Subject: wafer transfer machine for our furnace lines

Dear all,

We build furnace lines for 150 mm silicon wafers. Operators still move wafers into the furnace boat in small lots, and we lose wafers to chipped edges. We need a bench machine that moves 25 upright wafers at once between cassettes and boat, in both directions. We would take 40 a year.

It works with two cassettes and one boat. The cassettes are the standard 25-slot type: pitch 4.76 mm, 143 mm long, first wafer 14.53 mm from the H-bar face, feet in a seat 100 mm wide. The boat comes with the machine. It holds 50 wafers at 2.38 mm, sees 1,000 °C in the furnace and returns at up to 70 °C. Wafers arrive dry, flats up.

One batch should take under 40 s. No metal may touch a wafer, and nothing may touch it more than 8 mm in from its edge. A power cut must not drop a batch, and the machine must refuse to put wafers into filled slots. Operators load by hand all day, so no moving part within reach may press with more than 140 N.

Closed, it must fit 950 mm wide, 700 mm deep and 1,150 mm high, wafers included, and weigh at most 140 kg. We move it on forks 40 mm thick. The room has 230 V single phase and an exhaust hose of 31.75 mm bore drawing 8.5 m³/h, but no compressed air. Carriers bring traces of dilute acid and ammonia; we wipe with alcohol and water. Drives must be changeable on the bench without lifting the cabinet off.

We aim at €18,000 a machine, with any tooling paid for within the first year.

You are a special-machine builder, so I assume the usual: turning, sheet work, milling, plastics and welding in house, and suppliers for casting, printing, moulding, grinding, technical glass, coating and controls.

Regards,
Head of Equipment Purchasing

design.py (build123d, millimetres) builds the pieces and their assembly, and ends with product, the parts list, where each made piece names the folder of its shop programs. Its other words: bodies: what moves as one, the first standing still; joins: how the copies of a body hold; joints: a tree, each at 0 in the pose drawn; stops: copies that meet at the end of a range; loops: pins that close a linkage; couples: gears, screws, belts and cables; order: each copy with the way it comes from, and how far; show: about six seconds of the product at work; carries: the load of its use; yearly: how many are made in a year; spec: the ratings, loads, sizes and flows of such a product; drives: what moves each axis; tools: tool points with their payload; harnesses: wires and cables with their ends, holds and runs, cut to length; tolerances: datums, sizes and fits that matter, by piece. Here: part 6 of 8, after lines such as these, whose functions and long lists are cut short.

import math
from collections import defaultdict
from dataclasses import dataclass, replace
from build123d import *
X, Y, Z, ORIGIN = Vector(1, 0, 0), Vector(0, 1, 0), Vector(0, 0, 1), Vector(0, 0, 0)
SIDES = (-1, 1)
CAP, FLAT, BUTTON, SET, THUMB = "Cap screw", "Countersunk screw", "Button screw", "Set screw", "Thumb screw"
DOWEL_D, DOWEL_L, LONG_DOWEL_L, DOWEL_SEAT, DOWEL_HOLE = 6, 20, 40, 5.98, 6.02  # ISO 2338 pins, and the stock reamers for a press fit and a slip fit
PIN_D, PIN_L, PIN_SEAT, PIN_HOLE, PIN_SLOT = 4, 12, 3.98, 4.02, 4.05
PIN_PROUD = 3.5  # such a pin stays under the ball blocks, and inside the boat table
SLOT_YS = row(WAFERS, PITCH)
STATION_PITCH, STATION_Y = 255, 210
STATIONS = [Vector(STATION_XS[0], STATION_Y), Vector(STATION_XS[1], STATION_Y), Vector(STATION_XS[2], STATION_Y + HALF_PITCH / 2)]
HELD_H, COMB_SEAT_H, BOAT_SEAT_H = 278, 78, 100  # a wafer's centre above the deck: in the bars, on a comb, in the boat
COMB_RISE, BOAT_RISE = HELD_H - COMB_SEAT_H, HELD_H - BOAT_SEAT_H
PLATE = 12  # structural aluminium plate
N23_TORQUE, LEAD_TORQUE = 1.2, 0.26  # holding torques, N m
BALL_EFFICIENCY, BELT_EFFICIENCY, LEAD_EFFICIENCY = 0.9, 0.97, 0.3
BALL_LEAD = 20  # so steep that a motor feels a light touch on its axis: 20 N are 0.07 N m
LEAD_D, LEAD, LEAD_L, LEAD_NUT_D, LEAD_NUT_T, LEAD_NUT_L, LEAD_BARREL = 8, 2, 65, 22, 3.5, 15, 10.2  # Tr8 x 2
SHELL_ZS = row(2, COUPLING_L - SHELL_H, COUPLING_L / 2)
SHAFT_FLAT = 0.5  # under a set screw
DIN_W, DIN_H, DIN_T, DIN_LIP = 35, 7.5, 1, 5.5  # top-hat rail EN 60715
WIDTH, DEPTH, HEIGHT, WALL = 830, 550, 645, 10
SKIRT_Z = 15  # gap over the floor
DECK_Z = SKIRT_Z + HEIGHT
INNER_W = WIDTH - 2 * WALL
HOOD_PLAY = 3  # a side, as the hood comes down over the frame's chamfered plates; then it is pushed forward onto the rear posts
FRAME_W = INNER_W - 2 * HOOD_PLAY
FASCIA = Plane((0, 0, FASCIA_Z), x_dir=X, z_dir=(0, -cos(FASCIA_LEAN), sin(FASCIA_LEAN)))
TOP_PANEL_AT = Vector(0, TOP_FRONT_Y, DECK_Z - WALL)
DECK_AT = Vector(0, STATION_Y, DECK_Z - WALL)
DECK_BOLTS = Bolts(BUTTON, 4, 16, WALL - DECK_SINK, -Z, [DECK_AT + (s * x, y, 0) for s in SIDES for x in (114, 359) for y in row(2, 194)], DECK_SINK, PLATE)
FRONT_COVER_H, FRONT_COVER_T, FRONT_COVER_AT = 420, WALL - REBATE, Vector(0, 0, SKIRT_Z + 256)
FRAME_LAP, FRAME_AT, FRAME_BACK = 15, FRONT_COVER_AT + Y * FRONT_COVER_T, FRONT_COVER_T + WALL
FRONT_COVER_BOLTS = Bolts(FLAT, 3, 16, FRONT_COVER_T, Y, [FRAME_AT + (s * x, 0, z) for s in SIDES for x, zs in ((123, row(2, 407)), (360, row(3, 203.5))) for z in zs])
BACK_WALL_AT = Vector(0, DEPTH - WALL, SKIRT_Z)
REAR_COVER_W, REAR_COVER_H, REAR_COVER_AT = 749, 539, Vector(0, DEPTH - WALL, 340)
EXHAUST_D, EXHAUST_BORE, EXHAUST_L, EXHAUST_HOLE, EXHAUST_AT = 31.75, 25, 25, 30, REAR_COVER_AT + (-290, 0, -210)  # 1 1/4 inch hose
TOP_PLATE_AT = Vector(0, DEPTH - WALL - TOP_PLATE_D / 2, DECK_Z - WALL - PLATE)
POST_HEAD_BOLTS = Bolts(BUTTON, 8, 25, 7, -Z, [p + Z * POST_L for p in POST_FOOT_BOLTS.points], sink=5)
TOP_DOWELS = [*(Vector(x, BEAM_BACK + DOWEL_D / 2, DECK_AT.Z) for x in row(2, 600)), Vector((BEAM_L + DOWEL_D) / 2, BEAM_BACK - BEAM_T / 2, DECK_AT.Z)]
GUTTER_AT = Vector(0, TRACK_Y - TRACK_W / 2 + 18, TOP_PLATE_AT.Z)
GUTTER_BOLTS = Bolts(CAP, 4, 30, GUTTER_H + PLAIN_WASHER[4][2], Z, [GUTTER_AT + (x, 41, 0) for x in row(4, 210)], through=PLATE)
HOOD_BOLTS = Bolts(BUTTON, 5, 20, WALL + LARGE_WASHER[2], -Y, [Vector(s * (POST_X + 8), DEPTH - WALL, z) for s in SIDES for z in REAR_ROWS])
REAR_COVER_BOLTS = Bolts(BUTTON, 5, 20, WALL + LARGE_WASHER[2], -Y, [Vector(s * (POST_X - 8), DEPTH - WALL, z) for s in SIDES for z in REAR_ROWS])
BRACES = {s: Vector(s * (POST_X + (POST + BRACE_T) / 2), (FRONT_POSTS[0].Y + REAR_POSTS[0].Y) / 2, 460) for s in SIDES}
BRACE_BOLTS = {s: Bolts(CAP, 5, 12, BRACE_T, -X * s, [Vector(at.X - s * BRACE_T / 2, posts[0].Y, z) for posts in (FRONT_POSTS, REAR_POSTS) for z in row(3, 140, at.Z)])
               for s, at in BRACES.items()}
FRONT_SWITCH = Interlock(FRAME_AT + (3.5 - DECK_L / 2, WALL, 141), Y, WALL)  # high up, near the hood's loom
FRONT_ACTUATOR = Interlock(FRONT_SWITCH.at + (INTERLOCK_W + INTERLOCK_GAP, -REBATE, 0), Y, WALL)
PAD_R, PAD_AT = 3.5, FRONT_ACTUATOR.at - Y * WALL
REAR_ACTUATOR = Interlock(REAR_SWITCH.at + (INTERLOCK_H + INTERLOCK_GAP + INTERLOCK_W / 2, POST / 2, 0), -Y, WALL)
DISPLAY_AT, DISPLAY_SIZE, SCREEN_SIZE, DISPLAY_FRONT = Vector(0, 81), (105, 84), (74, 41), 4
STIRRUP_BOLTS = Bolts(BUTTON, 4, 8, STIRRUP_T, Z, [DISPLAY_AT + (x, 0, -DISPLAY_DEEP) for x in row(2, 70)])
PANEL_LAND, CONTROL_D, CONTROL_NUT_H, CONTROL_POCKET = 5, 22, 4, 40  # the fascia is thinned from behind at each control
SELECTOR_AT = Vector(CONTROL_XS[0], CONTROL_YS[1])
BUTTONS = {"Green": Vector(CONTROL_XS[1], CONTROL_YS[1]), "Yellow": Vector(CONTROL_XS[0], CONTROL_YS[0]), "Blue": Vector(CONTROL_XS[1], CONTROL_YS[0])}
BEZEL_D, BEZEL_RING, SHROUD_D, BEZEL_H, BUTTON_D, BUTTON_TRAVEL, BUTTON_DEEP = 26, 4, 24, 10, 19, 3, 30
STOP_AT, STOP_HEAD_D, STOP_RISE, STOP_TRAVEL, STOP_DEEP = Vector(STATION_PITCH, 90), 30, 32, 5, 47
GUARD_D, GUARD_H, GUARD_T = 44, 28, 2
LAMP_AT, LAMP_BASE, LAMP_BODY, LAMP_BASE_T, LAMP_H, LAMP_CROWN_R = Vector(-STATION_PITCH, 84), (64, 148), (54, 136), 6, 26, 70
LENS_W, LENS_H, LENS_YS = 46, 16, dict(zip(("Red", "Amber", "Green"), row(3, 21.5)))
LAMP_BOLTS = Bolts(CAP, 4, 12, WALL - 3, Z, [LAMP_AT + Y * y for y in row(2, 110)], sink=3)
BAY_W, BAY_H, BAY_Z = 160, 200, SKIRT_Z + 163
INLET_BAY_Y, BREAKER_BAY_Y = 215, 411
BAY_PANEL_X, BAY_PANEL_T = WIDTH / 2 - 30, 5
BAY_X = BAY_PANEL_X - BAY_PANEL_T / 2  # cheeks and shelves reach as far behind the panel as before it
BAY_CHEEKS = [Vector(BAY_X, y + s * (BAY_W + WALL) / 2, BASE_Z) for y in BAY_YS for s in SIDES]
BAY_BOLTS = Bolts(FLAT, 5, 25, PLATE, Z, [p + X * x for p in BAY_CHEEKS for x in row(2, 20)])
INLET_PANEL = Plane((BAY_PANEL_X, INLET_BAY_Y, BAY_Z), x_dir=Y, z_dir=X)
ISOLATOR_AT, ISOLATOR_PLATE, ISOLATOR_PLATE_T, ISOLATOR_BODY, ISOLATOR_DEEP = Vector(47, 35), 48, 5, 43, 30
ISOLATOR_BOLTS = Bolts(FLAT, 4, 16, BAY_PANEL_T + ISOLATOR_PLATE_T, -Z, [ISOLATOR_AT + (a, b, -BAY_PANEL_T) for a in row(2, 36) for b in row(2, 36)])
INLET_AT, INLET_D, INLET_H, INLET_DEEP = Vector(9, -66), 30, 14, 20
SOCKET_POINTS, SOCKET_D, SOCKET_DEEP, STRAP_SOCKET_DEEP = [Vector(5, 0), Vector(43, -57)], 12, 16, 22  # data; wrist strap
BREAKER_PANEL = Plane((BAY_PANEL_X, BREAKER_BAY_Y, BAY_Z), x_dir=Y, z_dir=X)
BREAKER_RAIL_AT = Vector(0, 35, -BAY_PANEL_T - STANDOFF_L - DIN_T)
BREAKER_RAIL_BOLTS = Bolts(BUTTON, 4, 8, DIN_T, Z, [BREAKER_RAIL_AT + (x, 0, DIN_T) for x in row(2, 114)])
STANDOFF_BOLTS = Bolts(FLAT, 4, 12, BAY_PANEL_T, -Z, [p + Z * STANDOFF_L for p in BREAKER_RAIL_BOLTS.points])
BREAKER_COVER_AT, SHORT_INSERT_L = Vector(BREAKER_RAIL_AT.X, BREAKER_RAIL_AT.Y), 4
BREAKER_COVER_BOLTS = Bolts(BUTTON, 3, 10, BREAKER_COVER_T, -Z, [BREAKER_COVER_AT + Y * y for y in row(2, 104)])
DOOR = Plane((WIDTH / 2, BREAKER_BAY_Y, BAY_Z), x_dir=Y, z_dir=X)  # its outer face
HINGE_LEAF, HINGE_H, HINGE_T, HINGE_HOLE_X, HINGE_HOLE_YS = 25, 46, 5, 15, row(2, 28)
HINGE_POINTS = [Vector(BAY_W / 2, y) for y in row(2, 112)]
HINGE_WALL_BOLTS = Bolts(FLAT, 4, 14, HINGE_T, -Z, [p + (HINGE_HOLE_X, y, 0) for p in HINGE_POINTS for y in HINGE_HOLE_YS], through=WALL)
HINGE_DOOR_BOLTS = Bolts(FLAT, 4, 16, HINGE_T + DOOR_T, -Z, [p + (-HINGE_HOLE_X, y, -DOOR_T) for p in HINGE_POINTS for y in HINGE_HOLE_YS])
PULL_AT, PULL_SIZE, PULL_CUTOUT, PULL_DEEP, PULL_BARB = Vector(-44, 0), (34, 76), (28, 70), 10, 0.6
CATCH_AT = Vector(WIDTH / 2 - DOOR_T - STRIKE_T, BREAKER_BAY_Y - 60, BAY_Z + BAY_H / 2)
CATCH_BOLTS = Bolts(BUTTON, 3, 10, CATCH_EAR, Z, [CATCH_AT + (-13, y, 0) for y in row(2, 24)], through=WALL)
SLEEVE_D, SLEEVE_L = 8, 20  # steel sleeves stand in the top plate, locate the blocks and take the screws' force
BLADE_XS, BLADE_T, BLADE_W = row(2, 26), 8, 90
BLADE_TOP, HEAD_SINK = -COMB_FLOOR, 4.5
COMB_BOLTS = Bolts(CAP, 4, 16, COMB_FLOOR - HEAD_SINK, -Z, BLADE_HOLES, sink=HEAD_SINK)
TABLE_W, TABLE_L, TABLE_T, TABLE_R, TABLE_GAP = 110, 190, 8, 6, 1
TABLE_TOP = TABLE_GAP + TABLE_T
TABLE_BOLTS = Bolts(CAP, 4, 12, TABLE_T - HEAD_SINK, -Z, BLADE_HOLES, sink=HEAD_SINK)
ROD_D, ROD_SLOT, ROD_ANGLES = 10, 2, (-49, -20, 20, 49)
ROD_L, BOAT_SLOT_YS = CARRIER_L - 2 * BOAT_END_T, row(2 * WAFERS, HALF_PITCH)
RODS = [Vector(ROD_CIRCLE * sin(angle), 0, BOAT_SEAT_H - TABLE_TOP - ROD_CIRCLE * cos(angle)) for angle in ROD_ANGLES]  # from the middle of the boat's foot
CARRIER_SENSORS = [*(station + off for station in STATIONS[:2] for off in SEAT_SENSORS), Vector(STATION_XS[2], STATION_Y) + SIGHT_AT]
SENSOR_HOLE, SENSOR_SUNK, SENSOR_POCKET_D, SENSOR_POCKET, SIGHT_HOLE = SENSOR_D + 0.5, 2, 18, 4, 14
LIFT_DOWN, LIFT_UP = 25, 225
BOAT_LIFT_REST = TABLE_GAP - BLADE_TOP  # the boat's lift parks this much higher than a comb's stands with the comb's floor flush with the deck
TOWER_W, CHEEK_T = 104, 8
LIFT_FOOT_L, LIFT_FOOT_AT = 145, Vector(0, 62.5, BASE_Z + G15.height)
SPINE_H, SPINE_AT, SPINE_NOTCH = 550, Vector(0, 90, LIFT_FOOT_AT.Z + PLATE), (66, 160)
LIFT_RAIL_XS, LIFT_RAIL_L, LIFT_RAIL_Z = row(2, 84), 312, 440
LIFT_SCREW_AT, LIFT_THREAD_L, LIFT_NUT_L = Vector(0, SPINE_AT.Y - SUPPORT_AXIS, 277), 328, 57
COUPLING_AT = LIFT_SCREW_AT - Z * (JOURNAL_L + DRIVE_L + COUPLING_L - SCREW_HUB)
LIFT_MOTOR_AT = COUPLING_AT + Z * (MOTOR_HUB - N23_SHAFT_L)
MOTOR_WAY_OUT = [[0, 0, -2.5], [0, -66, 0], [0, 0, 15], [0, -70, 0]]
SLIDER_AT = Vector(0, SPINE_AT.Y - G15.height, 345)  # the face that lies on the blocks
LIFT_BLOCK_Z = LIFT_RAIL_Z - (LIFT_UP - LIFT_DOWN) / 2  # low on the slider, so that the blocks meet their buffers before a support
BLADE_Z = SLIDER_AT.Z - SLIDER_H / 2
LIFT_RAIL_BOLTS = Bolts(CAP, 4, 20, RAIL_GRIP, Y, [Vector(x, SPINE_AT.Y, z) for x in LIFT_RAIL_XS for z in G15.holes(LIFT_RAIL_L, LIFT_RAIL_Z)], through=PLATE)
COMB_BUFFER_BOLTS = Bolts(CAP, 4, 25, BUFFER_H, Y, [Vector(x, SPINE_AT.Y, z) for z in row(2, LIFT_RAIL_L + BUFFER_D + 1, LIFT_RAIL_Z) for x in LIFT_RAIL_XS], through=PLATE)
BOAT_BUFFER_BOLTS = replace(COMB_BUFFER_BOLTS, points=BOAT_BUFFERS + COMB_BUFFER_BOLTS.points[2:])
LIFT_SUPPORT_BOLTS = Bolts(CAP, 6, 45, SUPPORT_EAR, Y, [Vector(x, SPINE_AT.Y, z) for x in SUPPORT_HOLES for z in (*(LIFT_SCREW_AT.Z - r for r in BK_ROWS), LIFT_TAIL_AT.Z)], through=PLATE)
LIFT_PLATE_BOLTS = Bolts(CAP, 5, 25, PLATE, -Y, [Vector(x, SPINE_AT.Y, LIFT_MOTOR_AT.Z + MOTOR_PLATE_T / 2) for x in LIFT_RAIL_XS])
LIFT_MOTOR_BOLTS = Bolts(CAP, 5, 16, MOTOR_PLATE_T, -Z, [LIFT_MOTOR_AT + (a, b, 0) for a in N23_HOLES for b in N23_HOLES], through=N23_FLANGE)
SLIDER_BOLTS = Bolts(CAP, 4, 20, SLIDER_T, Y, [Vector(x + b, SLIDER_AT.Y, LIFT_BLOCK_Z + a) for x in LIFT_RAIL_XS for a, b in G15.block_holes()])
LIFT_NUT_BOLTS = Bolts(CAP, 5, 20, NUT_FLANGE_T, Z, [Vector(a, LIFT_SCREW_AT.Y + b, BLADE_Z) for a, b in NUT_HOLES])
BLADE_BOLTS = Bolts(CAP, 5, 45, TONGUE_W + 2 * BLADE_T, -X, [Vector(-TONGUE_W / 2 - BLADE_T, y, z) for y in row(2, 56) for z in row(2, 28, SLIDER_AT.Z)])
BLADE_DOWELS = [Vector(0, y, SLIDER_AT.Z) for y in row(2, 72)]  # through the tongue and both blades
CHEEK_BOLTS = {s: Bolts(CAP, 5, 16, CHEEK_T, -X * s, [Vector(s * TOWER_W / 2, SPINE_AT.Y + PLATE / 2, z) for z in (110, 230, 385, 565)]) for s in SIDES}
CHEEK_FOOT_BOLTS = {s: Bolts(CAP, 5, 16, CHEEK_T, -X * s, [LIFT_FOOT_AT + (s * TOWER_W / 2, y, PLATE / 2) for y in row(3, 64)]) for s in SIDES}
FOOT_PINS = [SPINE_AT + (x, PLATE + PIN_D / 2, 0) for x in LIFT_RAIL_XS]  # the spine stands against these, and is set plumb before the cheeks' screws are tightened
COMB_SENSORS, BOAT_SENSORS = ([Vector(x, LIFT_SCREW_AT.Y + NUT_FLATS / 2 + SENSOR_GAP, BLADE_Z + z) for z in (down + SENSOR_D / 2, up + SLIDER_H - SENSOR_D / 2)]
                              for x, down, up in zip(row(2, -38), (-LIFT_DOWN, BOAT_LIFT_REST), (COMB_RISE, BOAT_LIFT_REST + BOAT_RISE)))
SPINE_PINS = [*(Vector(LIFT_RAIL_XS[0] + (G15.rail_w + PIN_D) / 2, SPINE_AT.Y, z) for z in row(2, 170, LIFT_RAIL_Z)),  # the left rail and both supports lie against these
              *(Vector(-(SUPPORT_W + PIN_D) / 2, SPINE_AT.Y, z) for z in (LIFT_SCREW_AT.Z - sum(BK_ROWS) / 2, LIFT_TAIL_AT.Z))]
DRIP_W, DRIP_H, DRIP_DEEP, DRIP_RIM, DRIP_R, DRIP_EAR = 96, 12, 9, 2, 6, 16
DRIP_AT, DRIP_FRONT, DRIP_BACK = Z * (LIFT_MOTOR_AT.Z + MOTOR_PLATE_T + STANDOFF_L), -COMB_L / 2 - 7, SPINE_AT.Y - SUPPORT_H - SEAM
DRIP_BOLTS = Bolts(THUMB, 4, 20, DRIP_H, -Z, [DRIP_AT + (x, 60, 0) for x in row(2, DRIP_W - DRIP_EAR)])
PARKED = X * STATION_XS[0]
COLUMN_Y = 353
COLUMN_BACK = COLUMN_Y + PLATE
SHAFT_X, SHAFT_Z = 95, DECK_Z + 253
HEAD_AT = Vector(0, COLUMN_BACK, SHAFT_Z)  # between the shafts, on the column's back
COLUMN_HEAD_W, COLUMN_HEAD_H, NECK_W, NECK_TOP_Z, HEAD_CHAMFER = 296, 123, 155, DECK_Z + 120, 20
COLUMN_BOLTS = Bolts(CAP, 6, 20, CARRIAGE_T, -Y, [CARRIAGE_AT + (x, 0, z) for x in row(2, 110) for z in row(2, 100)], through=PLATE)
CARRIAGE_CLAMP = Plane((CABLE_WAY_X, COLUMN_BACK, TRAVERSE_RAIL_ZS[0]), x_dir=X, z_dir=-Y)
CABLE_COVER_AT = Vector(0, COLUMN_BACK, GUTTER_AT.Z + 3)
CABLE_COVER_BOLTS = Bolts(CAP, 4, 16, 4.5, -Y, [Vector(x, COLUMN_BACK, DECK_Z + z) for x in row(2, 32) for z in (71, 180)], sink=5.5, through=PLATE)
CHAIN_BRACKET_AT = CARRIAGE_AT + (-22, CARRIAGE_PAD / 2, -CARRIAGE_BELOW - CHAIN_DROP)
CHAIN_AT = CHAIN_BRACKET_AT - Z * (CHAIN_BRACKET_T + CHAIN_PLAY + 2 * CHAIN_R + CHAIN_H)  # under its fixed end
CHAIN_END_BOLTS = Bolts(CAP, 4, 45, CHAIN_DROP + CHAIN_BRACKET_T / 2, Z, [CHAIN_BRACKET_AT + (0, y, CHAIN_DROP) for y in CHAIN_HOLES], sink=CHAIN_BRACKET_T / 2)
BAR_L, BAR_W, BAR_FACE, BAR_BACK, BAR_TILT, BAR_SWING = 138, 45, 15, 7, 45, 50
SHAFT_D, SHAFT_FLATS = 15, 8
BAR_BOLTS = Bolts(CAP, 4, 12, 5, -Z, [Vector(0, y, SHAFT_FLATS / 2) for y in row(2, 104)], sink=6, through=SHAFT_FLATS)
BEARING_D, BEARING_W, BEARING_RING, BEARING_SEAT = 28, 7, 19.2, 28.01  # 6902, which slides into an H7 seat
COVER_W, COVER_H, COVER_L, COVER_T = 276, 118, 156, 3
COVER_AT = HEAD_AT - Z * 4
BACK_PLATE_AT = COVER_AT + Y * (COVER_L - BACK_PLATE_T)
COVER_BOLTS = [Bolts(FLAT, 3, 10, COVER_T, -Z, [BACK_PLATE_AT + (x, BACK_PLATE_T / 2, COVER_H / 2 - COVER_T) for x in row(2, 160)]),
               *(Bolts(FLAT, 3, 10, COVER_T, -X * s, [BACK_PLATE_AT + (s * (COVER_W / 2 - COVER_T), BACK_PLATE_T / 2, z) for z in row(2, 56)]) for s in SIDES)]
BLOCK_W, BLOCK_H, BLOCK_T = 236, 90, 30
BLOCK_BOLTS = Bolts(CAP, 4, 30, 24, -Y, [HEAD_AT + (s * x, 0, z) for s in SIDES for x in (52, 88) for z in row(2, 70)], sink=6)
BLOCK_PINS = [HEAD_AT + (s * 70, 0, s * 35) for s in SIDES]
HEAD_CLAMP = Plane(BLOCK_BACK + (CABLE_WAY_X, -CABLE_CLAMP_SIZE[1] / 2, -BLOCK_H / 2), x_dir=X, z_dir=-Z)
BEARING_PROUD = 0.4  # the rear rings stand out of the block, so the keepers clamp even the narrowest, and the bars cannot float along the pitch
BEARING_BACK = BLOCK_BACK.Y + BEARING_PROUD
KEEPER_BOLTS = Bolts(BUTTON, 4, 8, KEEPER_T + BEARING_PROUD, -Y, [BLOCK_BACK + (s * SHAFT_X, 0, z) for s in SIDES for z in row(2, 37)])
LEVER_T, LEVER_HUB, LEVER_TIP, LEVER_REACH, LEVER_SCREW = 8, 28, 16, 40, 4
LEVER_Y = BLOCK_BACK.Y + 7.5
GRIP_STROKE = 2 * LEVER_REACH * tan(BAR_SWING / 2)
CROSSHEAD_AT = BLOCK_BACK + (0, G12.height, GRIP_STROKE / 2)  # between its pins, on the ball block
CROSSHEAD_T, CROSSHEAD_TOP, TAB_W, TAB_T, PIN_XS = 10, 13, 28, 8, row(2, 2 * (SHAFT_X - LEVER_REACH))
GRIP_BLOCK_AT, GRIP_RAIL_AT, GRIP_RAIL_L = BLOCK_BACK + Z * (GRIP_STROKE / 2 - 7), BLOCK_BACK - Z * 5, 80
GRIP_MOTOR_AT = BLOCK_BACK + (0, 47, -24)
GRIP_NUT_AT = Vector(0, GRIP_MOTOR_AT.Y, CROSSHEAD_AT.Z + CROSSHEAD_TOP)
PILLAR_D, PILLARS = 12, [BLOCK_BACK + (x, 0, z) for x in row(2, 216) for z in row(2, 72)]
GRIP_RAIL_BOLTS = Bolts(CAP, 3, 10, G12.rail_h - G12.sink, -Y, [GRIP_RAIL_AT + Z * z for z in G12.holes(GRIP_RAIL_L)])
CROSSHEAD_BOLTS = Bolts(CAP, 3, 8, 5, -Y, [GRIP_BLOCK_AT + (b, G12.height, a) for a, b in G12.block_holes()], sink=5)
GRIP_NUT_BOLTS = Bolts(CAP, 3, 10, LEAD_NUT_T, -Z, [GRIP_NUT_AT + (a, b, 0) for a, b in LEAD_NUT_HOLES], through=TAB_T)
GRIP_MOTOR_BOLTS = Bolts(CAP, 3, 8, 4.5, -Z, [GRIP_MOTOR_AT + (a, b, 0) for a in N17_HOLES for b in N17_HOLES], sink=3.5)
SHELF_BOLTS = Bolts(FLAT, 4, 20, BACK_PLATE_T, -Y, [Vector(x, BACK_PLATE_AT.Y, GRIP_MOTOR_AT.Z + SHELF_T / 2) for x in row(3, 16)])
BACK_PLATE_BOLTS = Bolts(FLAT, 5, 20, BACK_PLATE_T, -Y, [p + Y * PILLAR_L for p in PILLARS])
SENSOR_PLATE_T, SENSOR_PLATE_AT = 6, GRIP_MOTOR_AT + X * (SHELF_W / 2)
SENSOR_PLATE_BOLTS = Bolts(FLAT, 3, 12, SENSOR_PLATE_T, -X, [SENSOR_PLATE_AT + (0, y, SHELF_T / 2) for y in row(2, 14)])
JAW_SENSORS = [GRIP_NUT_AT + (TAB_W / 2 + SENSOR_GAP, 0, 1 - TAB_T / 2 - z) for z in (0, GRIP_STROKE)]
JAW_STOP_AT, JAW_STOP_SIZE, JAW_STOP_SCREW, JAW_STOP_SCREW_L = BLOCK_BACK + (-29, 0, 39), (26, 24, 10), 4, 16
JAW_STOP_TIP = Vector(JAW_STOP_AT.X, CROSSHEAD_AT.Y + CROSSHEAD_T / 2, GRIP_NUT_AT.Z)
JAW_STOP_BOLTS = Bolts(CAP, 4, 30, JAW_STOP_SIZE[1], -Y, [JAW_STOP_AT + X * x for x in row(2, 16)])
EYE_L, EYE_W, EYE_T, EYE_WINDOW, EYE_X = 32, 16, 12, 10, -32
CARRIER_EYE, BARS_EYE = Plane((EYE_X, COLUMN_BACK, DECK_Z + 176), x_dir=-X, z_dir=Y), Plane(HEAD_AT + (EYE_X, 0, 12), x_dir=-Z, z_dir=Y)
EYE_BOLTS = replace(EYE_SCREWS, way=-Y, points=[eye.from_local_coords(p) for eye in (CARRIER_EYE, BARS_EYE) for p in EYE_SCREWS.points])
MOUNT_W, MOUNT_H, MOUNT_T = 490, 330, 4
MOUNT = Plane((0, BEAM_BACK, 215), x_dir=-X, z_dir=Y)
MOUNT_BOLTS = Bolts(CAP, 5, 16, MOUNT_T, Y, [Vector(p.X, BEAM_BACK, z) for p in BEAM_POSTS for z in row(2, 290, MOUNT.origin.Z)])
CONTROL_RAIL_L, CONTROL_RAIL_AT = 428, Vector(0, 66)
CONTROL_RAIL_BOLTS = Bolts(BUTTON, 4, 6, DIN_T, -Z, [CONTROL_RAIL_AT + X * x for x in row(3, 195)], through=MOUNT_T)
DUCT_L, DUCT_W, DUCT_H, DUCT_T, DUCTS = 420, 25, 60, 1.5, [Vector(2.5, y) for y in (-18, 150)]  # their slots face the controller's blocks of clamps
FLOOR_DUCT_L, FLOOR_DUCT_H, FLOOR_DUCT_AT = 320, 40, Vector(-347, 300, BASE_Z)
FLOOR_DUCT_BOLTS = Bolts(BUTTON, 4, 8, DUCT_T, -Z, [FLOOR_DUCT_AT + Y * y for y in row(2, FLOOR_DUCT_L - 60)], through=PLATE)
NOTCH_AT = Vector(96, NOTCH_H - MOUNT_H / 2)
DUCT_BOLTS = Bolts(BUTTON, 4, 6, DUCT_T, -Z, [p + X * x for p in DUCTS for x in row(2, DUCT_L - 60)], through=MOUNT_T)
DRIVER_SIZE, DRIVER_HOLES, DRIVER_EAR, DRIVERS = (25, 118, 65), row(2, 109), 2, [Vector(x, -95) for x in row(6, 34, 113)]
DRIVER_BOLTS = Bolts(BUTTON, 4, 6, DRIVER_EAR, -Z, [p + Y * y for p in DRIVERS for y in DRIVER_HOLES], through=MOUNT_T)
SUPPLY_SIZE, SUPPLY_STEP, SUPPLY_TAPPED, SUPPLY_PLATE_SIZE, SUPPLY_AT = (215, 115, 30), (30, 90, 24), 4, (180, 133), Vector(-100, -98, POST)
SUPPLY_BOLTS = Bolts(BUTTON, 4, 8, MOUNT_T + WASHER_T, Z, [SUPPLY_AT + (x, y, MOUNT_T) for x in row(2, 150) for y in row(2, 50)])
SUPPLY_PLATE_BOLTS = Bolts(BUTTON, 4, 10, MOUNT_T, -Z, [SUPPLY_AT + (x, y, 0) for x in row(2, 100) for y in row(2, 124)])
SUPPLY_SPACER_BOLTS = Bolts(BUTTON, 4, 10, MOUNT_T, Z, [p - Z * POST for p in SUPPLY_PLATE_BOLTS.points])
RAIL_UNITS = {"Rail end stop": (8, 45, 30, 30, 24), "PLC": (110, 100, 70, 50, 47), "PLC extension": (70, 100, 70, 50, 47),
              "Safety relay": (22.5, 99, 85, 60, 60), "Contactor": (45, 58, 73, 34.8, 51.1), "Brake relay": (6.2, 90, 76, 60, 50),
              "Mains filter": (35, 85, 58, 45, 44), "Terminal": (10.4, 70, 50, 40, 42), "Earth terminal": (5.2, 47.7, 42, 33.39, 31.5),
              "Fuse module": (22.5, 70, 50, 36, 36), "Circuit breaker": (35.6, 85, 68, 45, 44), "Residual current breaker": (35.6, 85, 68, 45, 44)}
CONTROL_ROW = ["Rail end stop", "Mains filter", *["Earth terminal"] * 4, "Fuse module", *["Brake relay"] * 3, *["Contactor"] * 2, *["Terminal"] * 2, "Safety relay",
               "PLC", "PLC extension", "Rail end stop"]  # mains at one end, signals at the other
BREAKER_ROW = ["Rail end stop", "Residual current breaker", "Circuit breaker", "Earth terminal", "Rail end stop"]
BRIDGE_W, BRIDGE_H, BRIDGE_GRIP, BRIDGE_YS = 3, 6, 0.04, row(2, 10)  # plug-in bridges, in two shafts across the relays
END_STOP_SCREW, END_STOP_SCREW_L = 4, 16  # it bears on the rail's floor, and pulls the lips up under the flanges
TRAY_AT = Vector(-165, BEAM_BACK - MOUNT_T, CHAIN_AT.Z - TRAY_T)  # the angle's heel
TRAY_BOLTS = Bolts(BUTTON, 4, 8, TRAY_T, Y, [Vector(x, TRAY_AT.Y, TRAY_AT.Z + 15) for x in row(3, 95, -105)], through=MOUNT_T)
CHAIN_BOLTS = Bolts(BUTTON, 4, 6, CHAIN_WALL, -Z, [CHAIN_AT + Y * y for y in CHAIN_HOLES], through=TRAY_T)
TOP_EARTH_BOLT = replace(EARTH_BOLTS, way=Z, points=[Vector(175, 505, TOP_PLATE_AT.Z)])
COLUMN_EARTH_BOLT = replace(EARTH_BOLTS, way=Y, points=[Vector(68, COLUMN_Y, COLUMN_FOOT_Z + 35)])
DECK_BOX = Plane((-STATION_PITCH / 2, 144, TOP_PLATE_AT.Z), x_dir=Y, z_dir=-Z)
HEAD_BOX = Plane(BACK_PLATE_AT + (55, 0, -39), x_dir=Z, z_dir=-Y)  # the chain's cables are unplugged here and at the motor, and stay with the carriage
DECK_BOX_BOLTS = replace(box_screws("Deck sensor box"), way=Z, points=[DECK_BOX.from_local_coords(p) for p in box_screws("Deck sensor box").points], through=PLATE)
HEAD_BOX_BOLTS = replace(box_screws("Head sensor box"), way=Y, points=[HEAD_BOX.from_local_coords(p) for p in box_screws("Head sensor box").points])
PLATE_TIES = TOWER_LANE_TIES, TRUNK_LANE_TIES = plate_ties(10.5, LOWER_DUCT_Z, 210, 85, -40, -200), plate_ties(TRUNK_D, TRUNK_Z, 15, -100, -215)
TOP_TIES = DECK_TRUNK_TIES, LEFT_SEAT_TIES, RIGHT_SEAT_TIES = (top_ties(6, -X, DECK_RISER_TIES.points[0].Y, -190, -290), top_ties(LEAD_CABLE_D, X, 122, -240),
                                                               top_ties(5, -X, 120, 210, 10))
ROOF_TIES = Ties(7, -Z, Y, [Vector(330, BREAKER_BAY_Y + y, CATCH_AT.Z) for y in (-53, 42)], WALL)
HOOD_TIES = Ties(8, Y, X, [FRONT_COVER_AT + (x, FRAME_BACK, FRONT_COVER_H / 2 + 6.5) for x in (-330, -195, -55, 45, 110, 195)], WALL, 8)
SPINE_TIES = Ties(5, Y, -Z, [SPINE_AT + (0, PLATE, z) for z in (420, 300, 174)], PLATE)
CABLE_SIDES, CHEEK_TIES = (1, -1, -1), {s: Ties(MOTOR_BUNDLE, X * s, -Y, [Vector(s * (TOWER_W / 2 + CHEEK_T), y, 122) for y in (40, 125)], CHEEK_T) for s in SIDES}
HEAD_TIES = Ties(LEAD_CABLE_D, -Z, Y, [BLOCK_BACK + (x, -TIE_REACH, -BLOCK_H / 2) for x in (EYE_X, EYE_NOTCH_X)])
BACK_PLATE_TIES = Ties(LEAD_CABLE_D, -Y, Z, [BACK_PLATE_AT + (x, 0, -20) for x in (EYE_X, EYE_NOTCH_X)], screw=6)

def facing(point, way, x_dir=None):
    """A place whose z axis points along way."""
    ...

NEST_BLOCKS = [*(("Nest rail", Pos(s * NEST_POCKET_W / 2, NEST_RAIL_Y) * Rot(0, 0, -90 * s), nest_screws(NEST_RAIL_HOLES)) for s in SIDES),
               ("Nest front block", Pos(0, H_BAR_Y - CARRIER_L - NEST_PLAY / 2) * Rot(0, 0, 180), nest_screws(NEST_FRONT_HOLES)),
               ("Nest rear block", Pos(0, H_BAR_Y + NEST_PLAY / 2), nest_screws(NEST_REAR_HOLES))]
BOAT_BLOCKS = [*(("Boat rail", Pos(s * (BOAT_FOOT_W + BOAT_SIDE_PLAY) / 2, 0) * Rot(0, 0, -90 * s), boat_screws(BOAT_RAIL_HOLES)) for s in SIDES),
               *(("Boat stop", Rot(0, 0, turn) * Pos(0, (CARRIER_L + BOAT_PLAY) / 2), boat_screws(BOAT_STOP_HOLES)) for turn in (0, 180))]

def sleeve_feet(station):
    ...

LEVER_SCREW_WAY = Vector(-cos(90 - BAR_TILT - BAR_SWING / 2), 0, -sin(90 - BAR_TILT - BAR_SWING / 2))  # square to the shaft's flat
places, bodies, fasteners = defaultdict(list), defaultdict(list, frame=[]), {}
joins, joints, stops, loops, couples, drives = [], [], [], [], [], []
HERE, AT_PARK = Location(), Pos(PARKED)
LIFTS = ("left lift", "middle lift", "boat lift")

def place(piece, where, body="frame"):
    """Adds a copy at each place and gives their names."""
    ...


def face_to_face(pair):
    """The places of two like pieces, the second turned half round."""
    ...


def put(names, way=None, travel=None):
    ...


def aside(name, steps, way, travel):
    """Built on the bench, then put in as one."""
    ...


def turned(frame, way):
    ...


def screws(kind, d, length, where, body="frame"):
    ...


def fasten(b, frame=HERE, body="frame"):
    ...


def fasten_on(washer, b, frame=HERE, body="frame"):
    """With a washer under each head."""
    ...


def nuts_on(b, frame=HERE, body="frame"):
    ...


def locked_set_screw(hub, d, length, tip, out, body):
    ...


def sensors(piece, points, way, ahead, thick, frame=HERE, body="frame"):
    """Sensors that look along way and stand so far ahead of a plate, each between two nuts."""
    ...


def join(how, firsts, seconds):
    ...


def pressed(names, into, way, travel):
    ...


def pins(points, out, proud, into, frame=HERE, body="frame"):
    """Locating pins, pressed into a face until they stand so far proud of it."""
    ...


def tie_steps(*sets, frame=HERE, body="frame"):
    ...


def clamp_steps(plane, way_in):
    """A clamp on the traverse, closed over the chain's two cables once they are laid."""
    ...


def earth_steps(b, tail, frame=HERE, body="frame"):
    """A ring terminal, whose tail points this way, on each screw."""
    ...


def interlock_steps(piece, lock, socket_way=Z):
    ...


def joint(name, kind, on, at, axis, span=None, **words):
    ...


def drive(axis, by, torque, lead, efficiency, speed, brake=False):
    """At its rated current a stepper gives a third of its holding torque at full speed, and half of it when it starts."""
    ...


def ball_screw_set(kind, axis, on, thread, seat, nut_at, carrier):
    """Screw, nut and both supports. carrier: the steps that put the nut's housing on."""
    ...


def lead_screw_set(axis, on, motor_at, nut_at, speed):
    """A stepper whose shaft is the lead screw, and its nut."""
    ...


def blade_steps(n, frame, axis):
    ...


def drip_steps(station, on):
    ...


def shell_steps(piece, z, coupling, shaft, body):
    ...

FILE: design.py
def tower_steps(k):
    axis, station = LIFTS[k], Pos(STATIONS[k])
    on, rest, down, switches, buffers = (("boat shift", BOAT_LIFT_REST, 0, BOAT_SENSORS, BOAT_BUFFER_BOLTS) if axis == "boat lift"
                                         else ("frame", 0, -LIFT_DOWN, COMB_SENSORS, COMB_BUFFER_BOLTS))
    raised, hubs, rotor = station * Pos(0, 0, rest), station * Pos(COUPLING_AT), f"{axis} screw"
    on_spine = lambda x, z: station * facing((x, SPINE_AT.Y, z), -Y, Z)
    slider = place("Lift slider", raised * Pos(SLIDER_AT), axis)
    dowels = pressed(place("Long dowel", [raised * facing(p - X * LONG_DOWEL_L / 2, X) for p in BLADE_DOWELS], axis), slider, X, LONG_DOWEL_L)
    cheeks = {s: place("Lift cheek", station * Pos(LIFT_FOOT_AT + X * s * (TOWER_W + CHEEK_T) / 2), on) for s in SIDES}
    screw, screw_steps = ball_screw_set("Lift", axis, on, LIFT_THREAD_L, station * facing(LIFT_SCREW_AT, Z, -X), raised * Pos(0, LIFT_SCREW_AT.Y, BLADE_Z),
                                        [*aside(f"{axis} slider", [put(slider), dowels], Z, LIFT_THREAD_L), fasten(LIFT_NUT_BOLTS, raised, axis)])
    motor, shaft = place("Lift motor", station * Pos(LIFT_MOTOR_AT), on), place("Lift motor shaft", station * Pos(LIFT_MOTOR_AT), rotor)
    coupling = place("Lift coupling", hubs, rotor)
    joint(axis, "slide", on, STATIONS[k] + SLIDER_AT + Z * rest, Z, [down, LIFT_UP - rest])
    drive(axis, motor + shaft, N23_TORQUE, BALL_LEAD, BALL_EFFICIENCY, 75, brake=True)
    return [pins(FOOT_PINS, Z, PIN_PROUD, [f"Lift foot-{k + 1}"], station, on), *aside(f"{axis} tower", [
        put(spine := place("Lift spine", station * Pos(SPINE_AT), on)), pins(SPINE_PINS, -Y, PIN_PROUD, spine, station, on),
        *tie_steps(SPINE_TIES, frame=station, body=on),
        *sensors("Inductive sensor", switches, -Y, SPINE_AT.Y - switches[0].Y, PLATE, station, on),
        put(place("Lift rail", [on_spine(x, LIFT_RAIL_Z) for x in LIFT_RAIL_XS], on), -Y, 20), fasten(LIFT_RAIL_BOLTS, station, on),
        put(place("Lift block", [on_spine(x, LIFT_BLOCK_Z + rest) for x in LIFT_RAIL_XS], axis), Z, LIFT_RAIL_L),
        put(place("Buffer", [station * facing(p, -Y) for p in buffers.points], on), -Y, 30), fasten(buffers, station, on),
        *aside(f"{axis} screw set", screw_steps, -Y, 50), fasten(LIFT_SUPPORT_BOLTS, station, on),
        *(step for n in range(len(BLADE_XS)) for step in blade_steps(n, raised, axis)), fasten(SLIDER_BOLTS, raised, axis),
        put(coupling, -Z, 20), *shell_steps("Screw hub shell", SHELL_ZS[1], hubs, screw, rotor),
        put(place("Lift motor plate", station * Pos(LIFT_MOTOR_AT), on), -Z, 130), fasten(LIFT_PLATE_BOLTS, station, on),
        *(step for s in SIDES for step in (put(cheeks[s], X * s, 20), fasten(CHEEK_BOLTS[s], station, on))),
        *tie_steps(CHEEK_TIES[CABLE_SIDES[k]], frame=station, body=on), *drip_steps(station, on),
        fasten(BLADE_BOLTS, raised, axis), *nuts_on(BLADE_BOLTS, raised, axis)], Z, 600),
        *(fasten(CHEEK_FOOT_BOLTS[s], station, on) for s in SIDES),
        {"put": motor + shaft, "path": MOTOR_WAY_OUT}, fasten(LIFT_MOTOR_BOLTS, station, on), *shell_steps("Motor hub shell", SHELL_ZS[0], hubs, shaft, rotor),
        put(place("Drip tray", station * Pos(DRIP_AT), on), -Y, 40),
        put(place(THUMB, [station * Pos(p + Z * DRIP_H) for p in DRIP_BOLTS.points], on), Z, DRIP_BOLTS.length + 1)]


def rail_row(piece, names, frame, off=0):
    """A top-hat rail, with units held between two end stops."""
    rail = place(piece, frame)
    x, steps = off - sum(RAIL_UNITS[name][0] for name in names) / 2, [put(rail)]
    for name in names:
        middle = frame * Pos(x + RAIL_UNITS[name][0] / 2, 0)
        unit = place(name, middle * Pos(0, 0, DIN_H - DIN_LIP))
        steps.append(put(unit, turned(frame, X), CONTROL_RAIL_L))  # each slides on from the rail's end, after the one before it
        if name == "Rail end stop":
            join("clamp", unit, rail)
            steps.append(put(screws(SET, END_STOP_SCREW, END_STOP_SCREW_L, middle * Pos(0, 0, DIN_T + END_STOP_SCREW_L)), turned(frame, Z), 40))
        x += RAIL_UNITS[name][0]
    return steps


def relay_bridge(y):
    """A comb that is pushed into the spring contacts of the brake relays."""
    (wide, _, deep, _, _), poles = RAIL_UNITS["Brake relay"], CONTROL_ROW.count("Brake relay")
    comb = place("Relay bridge", places["Brake relay"][0] * Pos((poles - 1) * wide / 2, y, DIN_LIP + deep))
    return pressed(comb, [f"Brake relay-{k + 1}" for k in range(poles)], Y, 10)  # springs grip its pins, and it pulls out again


def electrics_steps():
    plate = MOUNT.location
    sheet, edging = place("Mounting plate", plate), place("Notch edging", plate * Pos(NOTCH_AT))
    join("glue", edging, sheet)
    rail, *units = rail_row("Control rail", CONTROL_ROW, plate * Pos(CONTROL_RAIL_AT))
    return [*aside("electrics", [
        put(sheet), put(edging, -Z, 20),
        put(rail["put"], Y, 20), fasten(CONTROL_RAIL_BOLTS, plate), *units, *(relay_bridge(y) for y in BRIDGE_YS), *tie_steps(*PLATE_TIES),
        put(place("Stepper driver", [plate * Pos(p) for p in DRIVERS]), Y, 100), fasten(DRIVER_BOLTS, plate),
        put(place("Supply spacer", [plate * Pos(p) for p in SUPPLY_SPACER_BOLTS.points]), Y, 20), fasten(SUPPLY_SPACER_BOLTS, plate),
        *aside("supply", [put(place("Supply plate", plate * Pos(SUPPLY_AT))), put(place("Power supply", plate * Pos(SUPPLY_AT + Z * MOUNT_T)), Y, 20),
                          *fasten_on("Small washer", SUPPLY_BOLTS, plate)], Y, 100), fasten(SUPPLY_PLATE_BOLTS, plate),
        put(place("Wiring duct", [plate * Pos(p) for p in DUCTS]), Y, 100), fasten(DUCT_BOLTS, plate)], -Y, 120),
        fasten(MOUNT_BOLTS), put(place("Chain tray", TRAY_AT), -Y, 20), fasten(TRAY_BOLTS),
        put(place("Chain spacer", [facing(PARKED + p, -Z) for p in CHAIN_END_BOLTS.points], "traverse"), -Z, 10),
        put(place("Chain bracket", PARKED + CHAIN_BRACKET_AT, "traverse"), -Z, 10), fasten(CHAIN_END_BOLTS, AT_PARK, "traverse"),
        {"put": place("Drag chain", CHAIN_AT), "path": [[-25, 0, 0], [0, -60, 0]]},
        {"put": fasten(CHAIN_BOLTS)["put"], "path": [[0, 0, 30], [0, -100, 0]]}, *clamp_steps(CARRIAGE_CLAMP, -Y * COLUMN_Y)]


def bay_steps():
    inlet, breakers = INLET_PANEL.location, BREAKER_PANEL.location
    switch, rail = inlet * Pos(ISOLATOR_AT), breakers * Pos(BREAKER_RAIL_AT)
    fittings = ([put(place("Isolator body", switch), -X, 50), put(place("Isolator plate", switch), X, 30), fasten(ISOLATOR_BOLTS, inlet),
                 put([place(piece, inlet * Pos(p))[0] for piece, p in zip(("Mains inlet", "Panel socket", "Strap socket"), (INLET_AT, *SOCKET_POINTS))], X, 45),
                 put(place("Panel nut M22", inlet * facing(INLET_AT - Z * BAY_PANEL_T, -Z))
                     + place("Panel nut M12", [inlet * facing(p - Z * BAY_PANEL_T, -Z) for p in SOCKET_POINTS]), -X, 40)],
                [*tie_steps(ROOF_TIES),
                 pressed(place("Short insert", [breakers * Pos(p) for p in BREAKER_COVER_BOLTS.points]), ["Breaker panel-1"], X, 20),  # knurled, and melted in
                 put(place("Rail standoff", [breakers * Pos(p) for p in BREAKER_RAIL_BOLTS.points]), -X, 20), fasten(STANDOFF_BOLTS, breakers),
                 *aside("breakers", rail_row("Breaker rail", BREAKER_ROW, rail, RAIL_UNITS["Earth terminal"][0] / 2), -X, 90), fasten(BREAKER_RAIL_BOLTS, breakers)])
    steps = []
    for k, (y, top, back, at) in enumerate(((INLET_BAY_Y, "Bay shelf", "Inlet panel", inlet), (BREAKER_BAY_Y, "Catch shelf", "Breaker panel", breakers))):
        cheeks, wall = place("Bay cheek", face_to_face(BAY_CHEEKS[2 * k:2 * k + 2])), place(back, at)
        shelves = place("Bay shelf", facing((BAY_X, y, BAY_Z - BAY_H / 2), -Z)) + place(top, Vector(BAY_X, y, BAY_Z + BAY_H / 2))
        join("weld", cheeks, shelves + wall)
        join("weld", shelves, wall)
        steps += aside(f"{back.split()[0].lower()} bay", [put(cheeks[:1]), put(wall, Y, 20), put(shelves, Y, BAY_W + 10), put(cheeks[1:], Y, 20), *fittings[k]], X, 100)
    return [*steps, fasten(BAY_BOLTS)]


def top_plate_steps():
    plate = place("Top plate", TOP_PLATE_AT)
    eyes = [step for piece, points in (("Optical sensor", CARRIER_SENSORS[:-1]), ("Boat sensor", CARRIER_SENSORS[-1:]))
            for step in sensors(piece, [p + Z * (DECK_Z - SENSOR_SUNK) for p in points], Z, WALL - SENSOR_SUNK + SENSOR_POCKET, PLATE - SENSOR_POCKET)]
    return [put(place("Floor duct", facing(FLOOR_DUCT_AT, Z, Y)), Z, 20), fasten(FLOOR_DUCT_BOLTS),
            *aside("top plate", [put(plate), pressed(place("Dowel", [facing(p, -Z) for p in TOP_DOWELS]), plate, -Z, DOWEL_L), *eyes, *earth_steps(TOP_EARTH_BOLT, -Y),
                                 put(place("Gutter", GUTTER_AT), -Z, 20), *fasten_on("Washer M4", GUTTER_BOLTS), *tie_steps(*TOP_TIES),
                                 put(place("Deck sensor box", DECK_BOX.location), -Z, 20), fasten(DECK_BOX_BOLTS)], Z, 60), fasten(POST_HEAD_BOLTS),
            put(place("Floor duct lid", list(places["Floor duct"])), Z, 20),
            *(step for s in SIDES for step in (put(place("Side brace", BRACES[s]), X * s, 20), fasten(BRACE_BOLTS[s])))]


def control_steps():
    fascia, out = FASCIA.location, FASCIA.z_dir
    display, lamp, stop, selector = fascia * Pos(DISPLAY_AT), fascia * Pos(LAMP_AT), fascia * Pos(STOP_AT + Z * GUARD_T), fascia * Pos(SELECTOR_AT)
    case, screen = place("Touch panel", display), place("Touch screen", display)
    join("glue", screen, case)
    steps = [put(case + screen, out, 40), put(place("Touch panel clamp", display), -out, 40), fasten(STIRRUP_BOLTS, fascia),
             put(place("Lamp base", lamp) + place("Lamp body", lamp) + [place(f"{colour} lens", lamp * Pos(0, y))[0] for colour, y in LENS_YS.items()], out, 20),
             fasten(LAMP_BOLTS, fascia), put(place("Emergency stop guard", fascia * Pos(STOP_AT)), out, 20)]
    pushed = [(f"{colour} button", "cap", fascia * Pos(at), BUTTON_TRAVEL) for colour, at in BUTTONS.items()] + [("Emergency stop", "head", stop, STOP_TRAVEL)]
    for name, top, where, travel in pushed:
        pair = place(f"{name} {top}", where, name.lower()) + place(f"{name} body", where)
        joint(name.lower(), "slide", "frame", where.position, -out, [0, travel], holds_by=pair)  # the buttons spring back; the stop latches, and a twist frees it
        stops.append({"joint": name.lower(), "at": travel, "between": pair})
        steps.append(put(pair, out, 80))
    pair = place("Selector knob", selector, "selector") + place("Selector body", selector)
    joint("selector", "hinge", "frame", selector.position, -out, [0, 90], holds_by=pair)
    return [*steps, put(pair, out, 40),
            put(place("Panel nut M22", [fascia * facing(p - Z * PANEL_LAND, -Z) for p in (SELECTOR_AT, STOP_AT, *BUTTONS.values())]), -out, 50)]


def hood_steps():
    side = lambda x: facing((x, 0, SKIRT_Z), X)
    left, right = place("Left wall", side(-INNER_W / 2)), place("Right wall", side(WIDTH / 2))
    front, frame = place("Front wall", Z * SKIRT_Z), place("Cover frame", FRAME_AT)
    fascia, top, back = place("Fascia", FASCIA.location), place("Top panel", TOP_PANEL_AT), place("Back wall", BACK_WALL_AT)
    join("weld", left + right, front + fascia + top + back)  # hot gas, PP rod
    join("weld", front, frame + fascia)
    join("weld", top, fascia + back)
    return [{"group": "hood", "steps": [
                put(front), put(frame, Y, 20), put(left, -X, 20), put(right, X, 20), put(back, Y, 20), put(top, Z, 20), put(fascia, Z, 20),
                pressed(place("Threaded insert", [facing(p, -Y) for p in FRONT_COVER_BOLTS.points]), frame, -Y, 20),  # knurled, and melted in
                *control_steps(), *interlock_steps("Interlock switch", FRONT_SWITCH), *tie_steps(HOOD_TIES)]},
            {"put": ["@hood"], "path": [[0, HOOD_PLAY, 0], [0, 0, HEIGHT + 20]]}, *fasten_on("Large washer", HOOD_BOLTS),
            {"put": place("Bay gasket", facing(((FRAME_W + HOOD_PLAY) / 2, INLET_BAY_Y, BAY_Z), X)), "in_place": "threaded"}]  # a strip, fed in all round from the opening

def door_steps():
    door, switch = DOOR.location, INLET_PANEL.location * Pos(ISOLATOR_AT)
    hinges = [door * Pos(p) for p in HINGE_POINTS]
    leaf, fixed, moving = place("Door", door, "door"), place("Hinge wall leaf", hinges), place("Hinge door leaf", hinges, "door")
    catch, strike, handle = place("Door catch", CATCH_AT), place("Door strike", CATCH_AT, "door"), place("Isolator handle", switch, "isolator")
    pull = place("Door pull", door * Pos(PULL_AT), "door")
    join("snap", pull, leaf)
    join("glue", strike, leaf)
    joint("door", "hinge", "frame", (hinges[0] * Pos(0, 0, HINGE_T)).position, Z, [0, 180], holds_by=catch + strike)
    stops.extend([{"joint": "door", "at": 0, "between": strike + catch}, {"joint": "door", "at": 180, "between": [moving[0], fixed[0]]}])
    joint("isolator", "hinge", "frame", switch.position, -X, [0, 90], holds_by=handle + ["Isolator body-1"])
    return [put(handle, X, 60),
            put(place("Breaker cover", BREAKER_PANEL.location * Pos(BREAKER_COVER_AT)), X, 40), fasten(BREAKER_COVER_BOLTS, BREAKER_PANEL.location),
            put(catch, X, 40), fasten(CATCH_BOLTS),
            *aside("side door", [put(leaf), put(pull, X, 20), put(strike, -X, 20),
                                 put(fixed + moving, X, 20), fasten(HINGE_DOOR_BOLTS, door, "door"), *nuts_on(HINGE_DOOR_BOLTS, door, "door")], X, 30),
            fasten(HINGE_WALL_BOLTS, door)]


def above_deck(k, z):
    return Pos(STATIONS[k] + Z * (DECK_Z + z))


def comb_steps(k, comb):
    floor = above_deck(k, BLADE_TOP)
    return [put(place(comb, floor, LIFTS[k]), Z, 30), fasten(COMB_BOLTS, floor, LIFTS[k])]


def nest_steps(k):
    floor = above_deck(k, 0)
    return [put(place("Nest sleeve", sleeve_feet(STATIONS[k])), Z, SLEEVE_L),
            *(step for name, where, bolts in NEST_BLOCKS for step in (put(place(name, floor * where), Z, 30), *fasten_on("Washer M4", bolts, floor * where)))]


def boat_nest_steps(floor):
    return [step for name, where, bolts in BOAT_BLOCKS for step in (put(place(name, floor * where, "boat lift"), Z, 30), fasten(bolts, floor * where, "boat lift"))]


def deck_steps():
    table = above_deck(2, TABLE_GAP)
    return [put(place("Deck", DECK_AT), Z, 30), fasten(DECK_BOLTS), *nest_steps(0), *nest_steps(1),
            put(place("Boat table", table, "boat lift"), Z, 30), fasten(TABLE_BOLTS, table, "boat lift"), *boat_nest_steps(above_deck(2, TABLE_TOP))]


def head_steps():
    held = lambda b, body="traverse": fasten(b, AT_PARK, body)
    column, block = place("Column", PARKED + HEAD_AT, "traverse"), place("Head block", PARKED + HEAD_AT, "traverse")
    crosshead = place("Crosshead", PARKED + CROSSHEAD_AT, "grip")
    motor, nut = lead_screw_set("grip", "traverse", Pos(PARKED + GRIP_MOTOR_AT), Pos(PARKED + GRIP_NUT_AT), 20)
    joint("grip", "slide", "traverse", PARKED + CROSSHEAD_AT, -Z, [0, GRIP_STROKE])
    by_front_opening = [[0, -20, 0], [60, 0, FRONT_SWITCH.at.Z - COLUMN_EARTH_BOLT.points[0].Z], [0, -COLUMN_Y, 0]]
    keeper_screws = held(KEEPER_BOLTS)
    join("glue", keeper_screws["put"], block)  # medium thread lock
    seated, jaws, bars = [], [], []
    for s, jaw, pin in zip(SIDES, ("left jaw", "right jaw"), PIN_XS):
        on_axis = lambda y: PARKED + (s * SHAFT_X, y, SHAFT_Z)
        tilted = Pos(on_axis(STATION_Y)) * Rot(0, -s * BAR_TILT, 0)
        arm = Pos(on_axis(LEVER_Y)) * Rot(0, 0, 90 + 90 * s) * Rot(0, -BAR_SWING / 2, 0)
        shaft, flat = place("Gripper shaft", tilted, jaw), turned(arm, LEVER_SCREW_WAY)
        clips = place("Circlip 15", [facing(on_axis(COLUMN_BACK), -Y), facing(on_axis(BEARING_BACK), Y)], jaw)
        seats, between = [facing(on_axis(COLUMN_BACK), Y), facing(on_axis(BEARING_BACK), -Y)], facing(on_axis(COLUMN_BACK + BEARING_W), Y)
        outer, inner = place("Bearing outer ring", seats, "traverse"), place("Bearing inner ring", seats, jaw)
        join("press", inner, shaft)  # on the bench, by their inner rings; the outer ones are clamped between column and keeper washers
        stack = (clips[:1], outer[:1] + inner[:1], place("Inner spacer", between, jaw), place("Bearing spacer", between, "traverse"), outer[1:] + inner[1:], clips[1:])
        seated += aside(f"{jaw} shaft", [put(shaft), *(put(names, Y, 50) for names in stack)], -Y, 60)
        jaws += [put(lever := place("Gripper lever", arm, jaw), Y, 15),
                 locked_set_screw(lever, LEVER_SCREW, 6, arm.position + flat * (SHAFT_D / 2 - SHAFT_FLAT), flat, jaw)]
        bars += [put(place("Gripper bar", tilted * Rot(0, 0, 90 - 90 * s), jaw), turned(tilted, Z), 20), fasten(BAR_BOLTS, tilted, jaw)]
        joint(jaw, "hinge", "traverse", on_axis(COLUMN_BACK + BLOCK_T / 2), -Y * s, [0, BAR_SWING])
        loops.append({"type": "slot", "between": [jaw, "grip"], "at": [PARKED.X + pin, LEVER_Y, CROSSHEAD_AT.Z], "axis": list(Y), "along": list(turned(arm, X))})
    return [*aside("head", [
        put(column), pressed(place("Shaft collar", [facing(PARKED + (s * SHAFT_X, COLUMN_BACK, SHAFT_Z), -Y) for s in SIDES], "traverse"), column, Y, 20),
        put(place("Wafer sensor", [AT_PARK * eye.location for eye in (CARRIER_EYE, BARS_EYE)], "traverse"), Y, 20), held(EYE_BOLTS),
        *aside("jaw block", [
            put(block), pins(BLOCK_PINS, -Y, PIN_L / 2, block, AT_PARK, "traverse"), *seated,
            put(place("Keeper washer", [facing(PARKED + p + Y * BEARING_PROUD, Y) for p in KEEPER_BOLTS.points], "traverse"), Y, 10), keeper_screws,
            *jaws, *tie_steps(HEAD_TIES, frame=AT_PARK, body="traverse"),
            put(place("Grip rail", facing(PARKED + GRIP_RAIL_AT, Y, Z), "traverse"), Y, 20), held(GRIP_RAIL_BOLTS),
            put(place("Grip block", facing(PARKED + GRIP_BLOCK_AT, Y, Z), "grip"), Z, 60)], Y, 240),
        held(BLOCK_BOLTS),
        *aside("crosshead", [put(crosshead), pressed(place("Dowel", [facing(PARKED + CROSSHEAD_AT + (x, CROSSHEAD_T, 0), -Y) for x in PIN_XS], "grip"), crosshead, -Y, DOWEL_L),
                             put(nut, Z, 20), held(GRIP_NUT_BOLTS, "grip")], Y, 20),
        held(CROSSHEAD_BOLTS, "grip"),
        put(place("Jaw stop block", PARKED + JAW_STOP_AT, "traverse"), Z, 20), held(JAW_STOP_BOLTS),
        put(screws(SET, JAW_STOP_SCREW, JAW_STOP_SCREW_L, Pos(PARKED + JAW_STOP_TIP + Z * JAW_STOP_SCREW_L), "traverse"), Z, 20),
        put(place("Nut M4", PARKED + (JAW_STOP_TIP.X, JAW_STOP_TIP.Y, JAW_STOP_AT.Z + JAW_STOP_SIZE[2] / 2), "traverse"), Z, 10),
        put(place("Head pillar", [facing(PARKED + p, Y) for p in PILLARS], "traverse"), Y, 15),
        *aside("grip drive", [put(place("Grip motor shelf", PARKED + GRIP_MOTOR_AT, "traverse")), put(motor, -Z, LEAD_L + 1), held(GRIP_MOTOR_BOLTS),
                              put(place("Jaw sensor plate", PARKED + SENSOR_PLATE_AT, "traverse"), X, 20), held(SENSOR_PLATE_BOLTS),
                              *sensors("Inductive sensor", JAW_SENSORS, -X, SENSOR_PLATE_AT.X - JAW_SENSORS[0].X, SENSOR_PLATE_T, AT_PARK, "traverse")], -Z, 100),
        *aside("back plate", [put(place("Head back plate", PARKED + BACK_PLATE_AT, "traverse")),
                              put(place("Head sensor box", AT_PARK * HEAD_BOX.location, "traverse"), -Y, 20), held(HEAD_BOX_BOLTS),
                              *tie_steps(BACK_PLATE_TIES, frame=AT_PARK, body="traverse")], Y, 40),
        held(BACK_PLATE_BOLTS), held(SHELF_BOLTS),
        *bars], Z, 260), held(COLUMN_BOLTS), *clamp_steps(HEAD_CLAMP, Y * COVER_L),  # the column comes down with its open grooves over the chain's cables
        {"put": place("Cable cover", PARKED + CABLE_COVER_AT, "traverse"), "path": [[0, EYE_T + 2, 0], [COLUMN_HEAD_W, 0, 0], [0, 0, 60]]}, held(CABLE_COVER_BOLTS),
        put(place("Head cover", PARKED + COVER_AT, "traverse"), Y, COVER_L + 5), *(held(b) for b in COVER_BOLTS),
        *({"put": step["put"], "path": by_front_opening} for step in earth_steps(COLUMN_EARTH_BOLT, -Z, AT_PARK, "traverse"))]


def closing_steps():
    front, pad = place("Front cover", FRONT_COVER_AT), place("Actuator pad", PAD_AT)
    rear, stub = place("Rear cover", REAR_COVER_AT), place("Exhaust stub", facing(EXHAUST_AT + Y * WALL, Y))
    join("weld", pad, front)
    join("weld", stub, rear)
    return [put(place("Wiring duct lid", list(places["Wiring duct"])), Y, 100),
            *aside("front cover", [put(front), put(pad, Y, 20), *interlock_steps("Interlock actuator", FRONT_ACTUATOR)], -Y, 50), fasten(FRONT_COVER_BOLTS),
            *aside("rear cover", [put(rear), put(stub, Y, 20), *interlock_steps("Interlock actuator", REAR_ACTUATOR)], Y, 50), *fasten_on("Large washer", REAR_COVER_BOLTS)]


def load_steps():
    table = STATIONS[2] + Z * (DECK_Z + TABLE_TOP)
    ends = place("Boat end", [Pos(table) * Rot(0, 0, turn) * facing(-Y * ROD_L / 2, -Y) for turn in (0, 180)], "boat lift")
    rods = place("Boat rod", [Pos(table + p) * Rot(0, -angle, 0) for p, angle in zip(RODS, ROD_ANGLES)], "boat lift")
    join("weld", rods, ends)  # as plain rods, in a graphite jig; the annealed boat's feet, end faces and all its slots are then ground from one datum
    join("rests", ends, ["Boat table-1"])
    centre = STATIONS[0] + Z * (DECK_Z + HELD_H)
    wafers = place("Wafer", [facing(centre + Y * y, Y) for y in SLOT_YS], "wafers")
    joint("wafers", "slide", "traverse", centre, Z, [-COMB_RISE, LIFT_UP], loose=True, after={"grip": GRIP_STROKE})  # they lie in bars, comb or boat
    return [*aside("boat", [put(ends[:1]), put(rods, Y, 20), put(ends[1:], Y, 20)], Z, 30), put(wafers, Z, 120)]
